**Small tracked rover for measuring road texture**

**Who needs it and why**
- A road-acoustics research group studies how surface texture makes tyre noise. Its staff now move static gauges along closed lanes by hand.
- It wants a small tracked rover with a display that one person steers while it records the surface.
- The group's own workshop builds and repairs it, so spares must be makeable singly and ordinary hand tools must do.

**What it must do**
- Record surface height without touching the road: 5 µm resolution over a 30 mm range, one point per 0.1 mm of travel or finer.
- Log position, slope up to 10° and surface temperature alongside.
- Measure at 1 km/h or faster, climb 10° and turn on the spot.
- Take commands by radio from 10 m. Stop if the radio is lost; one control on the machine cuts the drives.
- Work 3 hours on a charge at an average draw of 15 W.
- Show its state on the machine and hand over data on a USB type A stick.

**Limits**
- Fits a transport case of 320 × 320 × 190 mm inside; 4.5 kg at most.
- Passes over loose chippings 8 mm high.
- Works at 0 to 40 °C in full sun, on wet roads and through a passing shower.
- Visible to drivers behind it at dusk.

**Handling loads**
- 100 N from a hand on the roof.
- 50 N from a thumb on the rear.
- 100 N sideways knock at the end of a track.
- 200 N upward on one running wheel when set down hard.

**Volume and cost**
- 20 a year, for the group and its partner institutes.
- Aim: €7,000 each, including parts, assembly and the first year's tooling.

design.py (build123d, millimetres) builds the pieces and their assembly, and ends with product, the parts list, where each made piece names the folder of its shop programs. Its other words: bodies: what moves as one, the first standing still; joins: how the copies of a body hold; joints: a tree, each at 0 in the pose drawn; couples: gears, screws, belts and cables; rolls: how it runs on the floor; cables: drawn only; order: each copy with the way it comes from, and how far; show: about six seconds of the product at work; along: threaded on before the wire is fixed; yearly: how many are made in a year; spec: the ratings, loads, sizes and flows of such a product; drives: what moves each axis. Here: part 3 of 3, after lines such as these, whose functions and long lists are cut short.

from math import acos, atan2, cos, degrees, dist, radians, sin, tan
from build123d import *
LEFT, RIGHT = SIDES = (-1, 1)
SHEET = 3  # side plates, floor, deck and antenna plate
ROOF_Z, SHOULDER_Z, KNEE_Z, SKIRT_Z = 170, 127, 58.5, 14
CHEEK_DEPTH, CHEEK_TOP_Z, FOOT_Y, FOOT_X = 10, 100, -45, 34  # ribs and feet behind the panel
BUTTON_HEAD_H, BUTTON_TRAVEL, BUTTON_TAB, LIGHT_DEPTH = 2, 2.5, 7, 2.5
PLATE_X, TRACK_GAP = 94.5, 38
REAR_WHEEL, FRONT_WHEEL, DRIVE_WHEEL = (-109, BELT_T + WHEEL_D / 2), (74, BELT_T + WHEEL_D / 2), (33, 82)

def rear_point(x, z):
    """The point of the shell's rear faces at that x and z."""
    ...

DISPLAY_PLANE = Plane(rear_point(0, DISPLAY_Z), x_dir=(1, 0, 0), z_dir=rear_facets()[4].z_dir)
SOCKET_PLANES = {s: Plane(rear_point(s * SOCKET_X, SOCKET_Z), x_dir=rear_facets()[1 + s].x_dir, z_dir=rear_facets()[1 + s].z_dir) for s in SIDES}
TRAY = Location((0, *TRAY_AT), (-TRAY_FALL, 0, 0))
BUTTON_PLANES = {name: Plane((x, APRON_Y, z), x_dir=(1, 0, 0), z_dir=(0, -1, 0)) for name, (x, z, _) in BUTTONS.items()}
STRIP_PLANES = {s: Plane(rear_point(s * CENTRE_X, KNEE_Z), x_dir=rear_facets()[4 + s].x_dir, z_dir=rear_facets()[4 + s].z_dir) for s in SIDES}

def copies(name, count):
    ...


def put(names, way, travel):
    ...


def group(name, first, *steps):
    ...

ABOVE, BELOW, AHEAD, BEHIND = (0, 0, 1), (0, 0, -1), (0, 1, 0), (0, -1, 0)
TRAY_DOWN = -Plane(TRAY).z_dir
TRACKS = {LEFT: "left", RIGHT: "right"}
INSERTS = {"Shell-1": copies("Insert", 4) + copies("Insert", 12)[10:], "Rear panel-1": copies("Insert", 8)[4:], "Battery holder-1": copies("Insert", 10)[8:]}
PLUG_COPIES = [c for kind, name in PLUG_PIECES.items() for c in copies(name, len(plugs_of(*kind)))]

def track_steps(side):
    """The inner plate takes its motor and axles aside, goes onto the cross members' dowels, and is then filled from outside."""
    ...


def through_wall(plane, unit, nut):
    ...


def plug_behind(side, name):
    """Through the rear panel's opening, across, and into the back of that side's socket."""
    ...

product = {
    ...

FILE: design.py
    # Screws go in with medium thread-locker: M3 to 0.5 N m, M4 to 1.5, M5 to 2. Those through the ears of antenna and radio take a plastic-safe locker and 0.15 N m.
    # The belt goes on slack, over the drive wheel last, with the rear axle at the front of its slots.
    # Only when the outer plate and the stub are screwed tight do the jack screws draw that axle back, both alike, until 200 mm of belt measure 201.5 (12 N a turn).
    # The rear axles are then clamped with the robot standing on a flat plate; the order shows them in place
    "order": [
        {"put": ["Floor-1"]}, put(copies("Cross member", 2), ABOVE, 30), put(copies("Deck post", 4), ABOVE, 30), put(copies("Floor screw", 10), BELOW, 20),
        put(["Light hood-1", "Inclinometer-1", "Thermometer-1"], ABOVE, 100), put(copies("Hood screw", 2), ABOVE, 100),
        put(["Thermometer nut-1", *copies("Inclinometer screw", 2)], BELOW, 15),
        *track_steps(LEFT), *track_steps(RIGHT),
        group("deck", "Deck-1", put(copies("Cable comb", 3), BELOW, 10), put(copies("Comb screw", 6), BELOW, 15)),
        put("@deck", ABOVE, 25), put(copies("Deck screw", 4), ABOVE, 20), put(copies("Board spacer", 4) + copies("Computer spacer", 4) + ["Radio receiver-1"], ABOVE, 20),
        group("controller", "Controller board-1", put(PLUG_COPIES, ABOVE, 20)), put("@controller", ABOVE, 20), put("Computer-1", ABOVE, 30),
        put(copies("Board screw", 4) + copies("Computer screw", 4) + copies("Radio screw", 2), ABOVE, 40), put("USB plug-1", (-1, 0, 0), 12),
        group("laser", "Laser bracket-1", put("Laser sensor-1", AHEAD, 20), put(copies("Laser screw", 2), AHEAD, 35)), put("@laser", ABOVE, 130), put(copies("Bracket screw", 2), BEHIND, 25),
        put("Antenna plate-1", ABOVE, 15), put(copies("Antenna plate screw", 2) + ["Antenna-1"], ABOVE, 20), put(copies("Antenna screw", 2), ABOVE, 20),
        group("battery", "Battery holder-1", put(INSERTS["Battery holder-1"], BELOW, 15), put(copies("Battery pad", 2), AHEAD, 60), put("Battery-1", AHEAD, 65)),
        put("@battery", AHEAD, 75), put(copies("Holder screw", 2), BELOW, 15),
        group("cover", "Shell-1", put(INSERTS["Shell-1"][:4], BELOW, 15), put(INSERTS["Shell-1"][4:], TRAY_DOWN, 155),
              {"put": ["Drip tray-1"], "path": [list(-18 * Plane(TRAY).y_dir), [0, 0, -160]]}, put(copies("Tray screw", 2), TRAY_DOWN, 155),
              *(put(f"{TRACKS[s].title()} strip-1", STRIP_PLANES[s].z_dir, 10) for s in SIDES),
              *through_wall(SOCKET_PLANES[RIGHT], ("USB socket", "USB socket tongue"), "USB socket nut"),
              *through_wall(SOCKET_PLANES[LEFT], ("Charge socket", "Charge socket cap"), "Charge socket nut")),
        put("@cover", ABOVE, 160), put(copies("Cover screw", 4), BELOW, 15), plug_behind(RIGHT, "USB socket plug"), plug_behind(LEFT, "Charge socket plug"),
        group("panel", "Rear panel-1", put(INSERTS["Rear panel-1"], BELOW, 15),
              put(["Display board-1", "Display bezel-1", "Display screen-1"], -DISPLAY_PLANE.z_dir, 20), put(copies("Display screw", 4), DISPLAY_PLANE.z_dir, 20), put(copies("Display nut", 4), -DISPLAY_PLANE.z_dir, 15),
              *(step for n, plane in BUTTON_PLANES.items() for step in through_wall(plane, (n, f"{n} light", f"{n} plunger"), f"{n} nut"))),
        put("@panel", BEHIND, 60), put(copies("Cover screw", 8)[4:], BELOW, 15)],
    "show": [
        {"light": True, "seconds": 0.3}, {"move": {"pairing button": BUTTON_TRAVEL}, "seconds": 0.2}, {"move": {"pairing button": 0}, "seconds": 0.2},
        {"move": {"left drive": 1700, "right drive": 1700}, "seconds": 2.6, "steady": True},
        {"move": {"left drive": 0, "right drive": 0}, "seconds": 2.6, "steady": True}],
    "spec": {"size": [286, 280, 170], "grams": 4050, "volts": 13.2, "watts": 15, "run_hours": 3,
             "loads": [{"on": "Shell-1", "newtons": 100, "way": list(BELOW), "at": [0, 0, ROOF_Z]},  # a hand on the roof
                       {"on": "Rear panel-1", "newtons": 50, "way": list(AHEAD), "at": list(rear_point(0, CHEEK_TOP_Z))},  # a thumb on the panel
                       {"on": "Outer plate-2", "newtons": 100, "way": [-1, 0, 0], "at": [PLATE_X + 2 * SHEET + TRACK_GAP, *REAR_WHEEL]},  # a knock on a track's end
                       {"on": "Road roller-1", "newtons": 200, "way": list(ABOVE)}]},  # set down hard on one roller
}
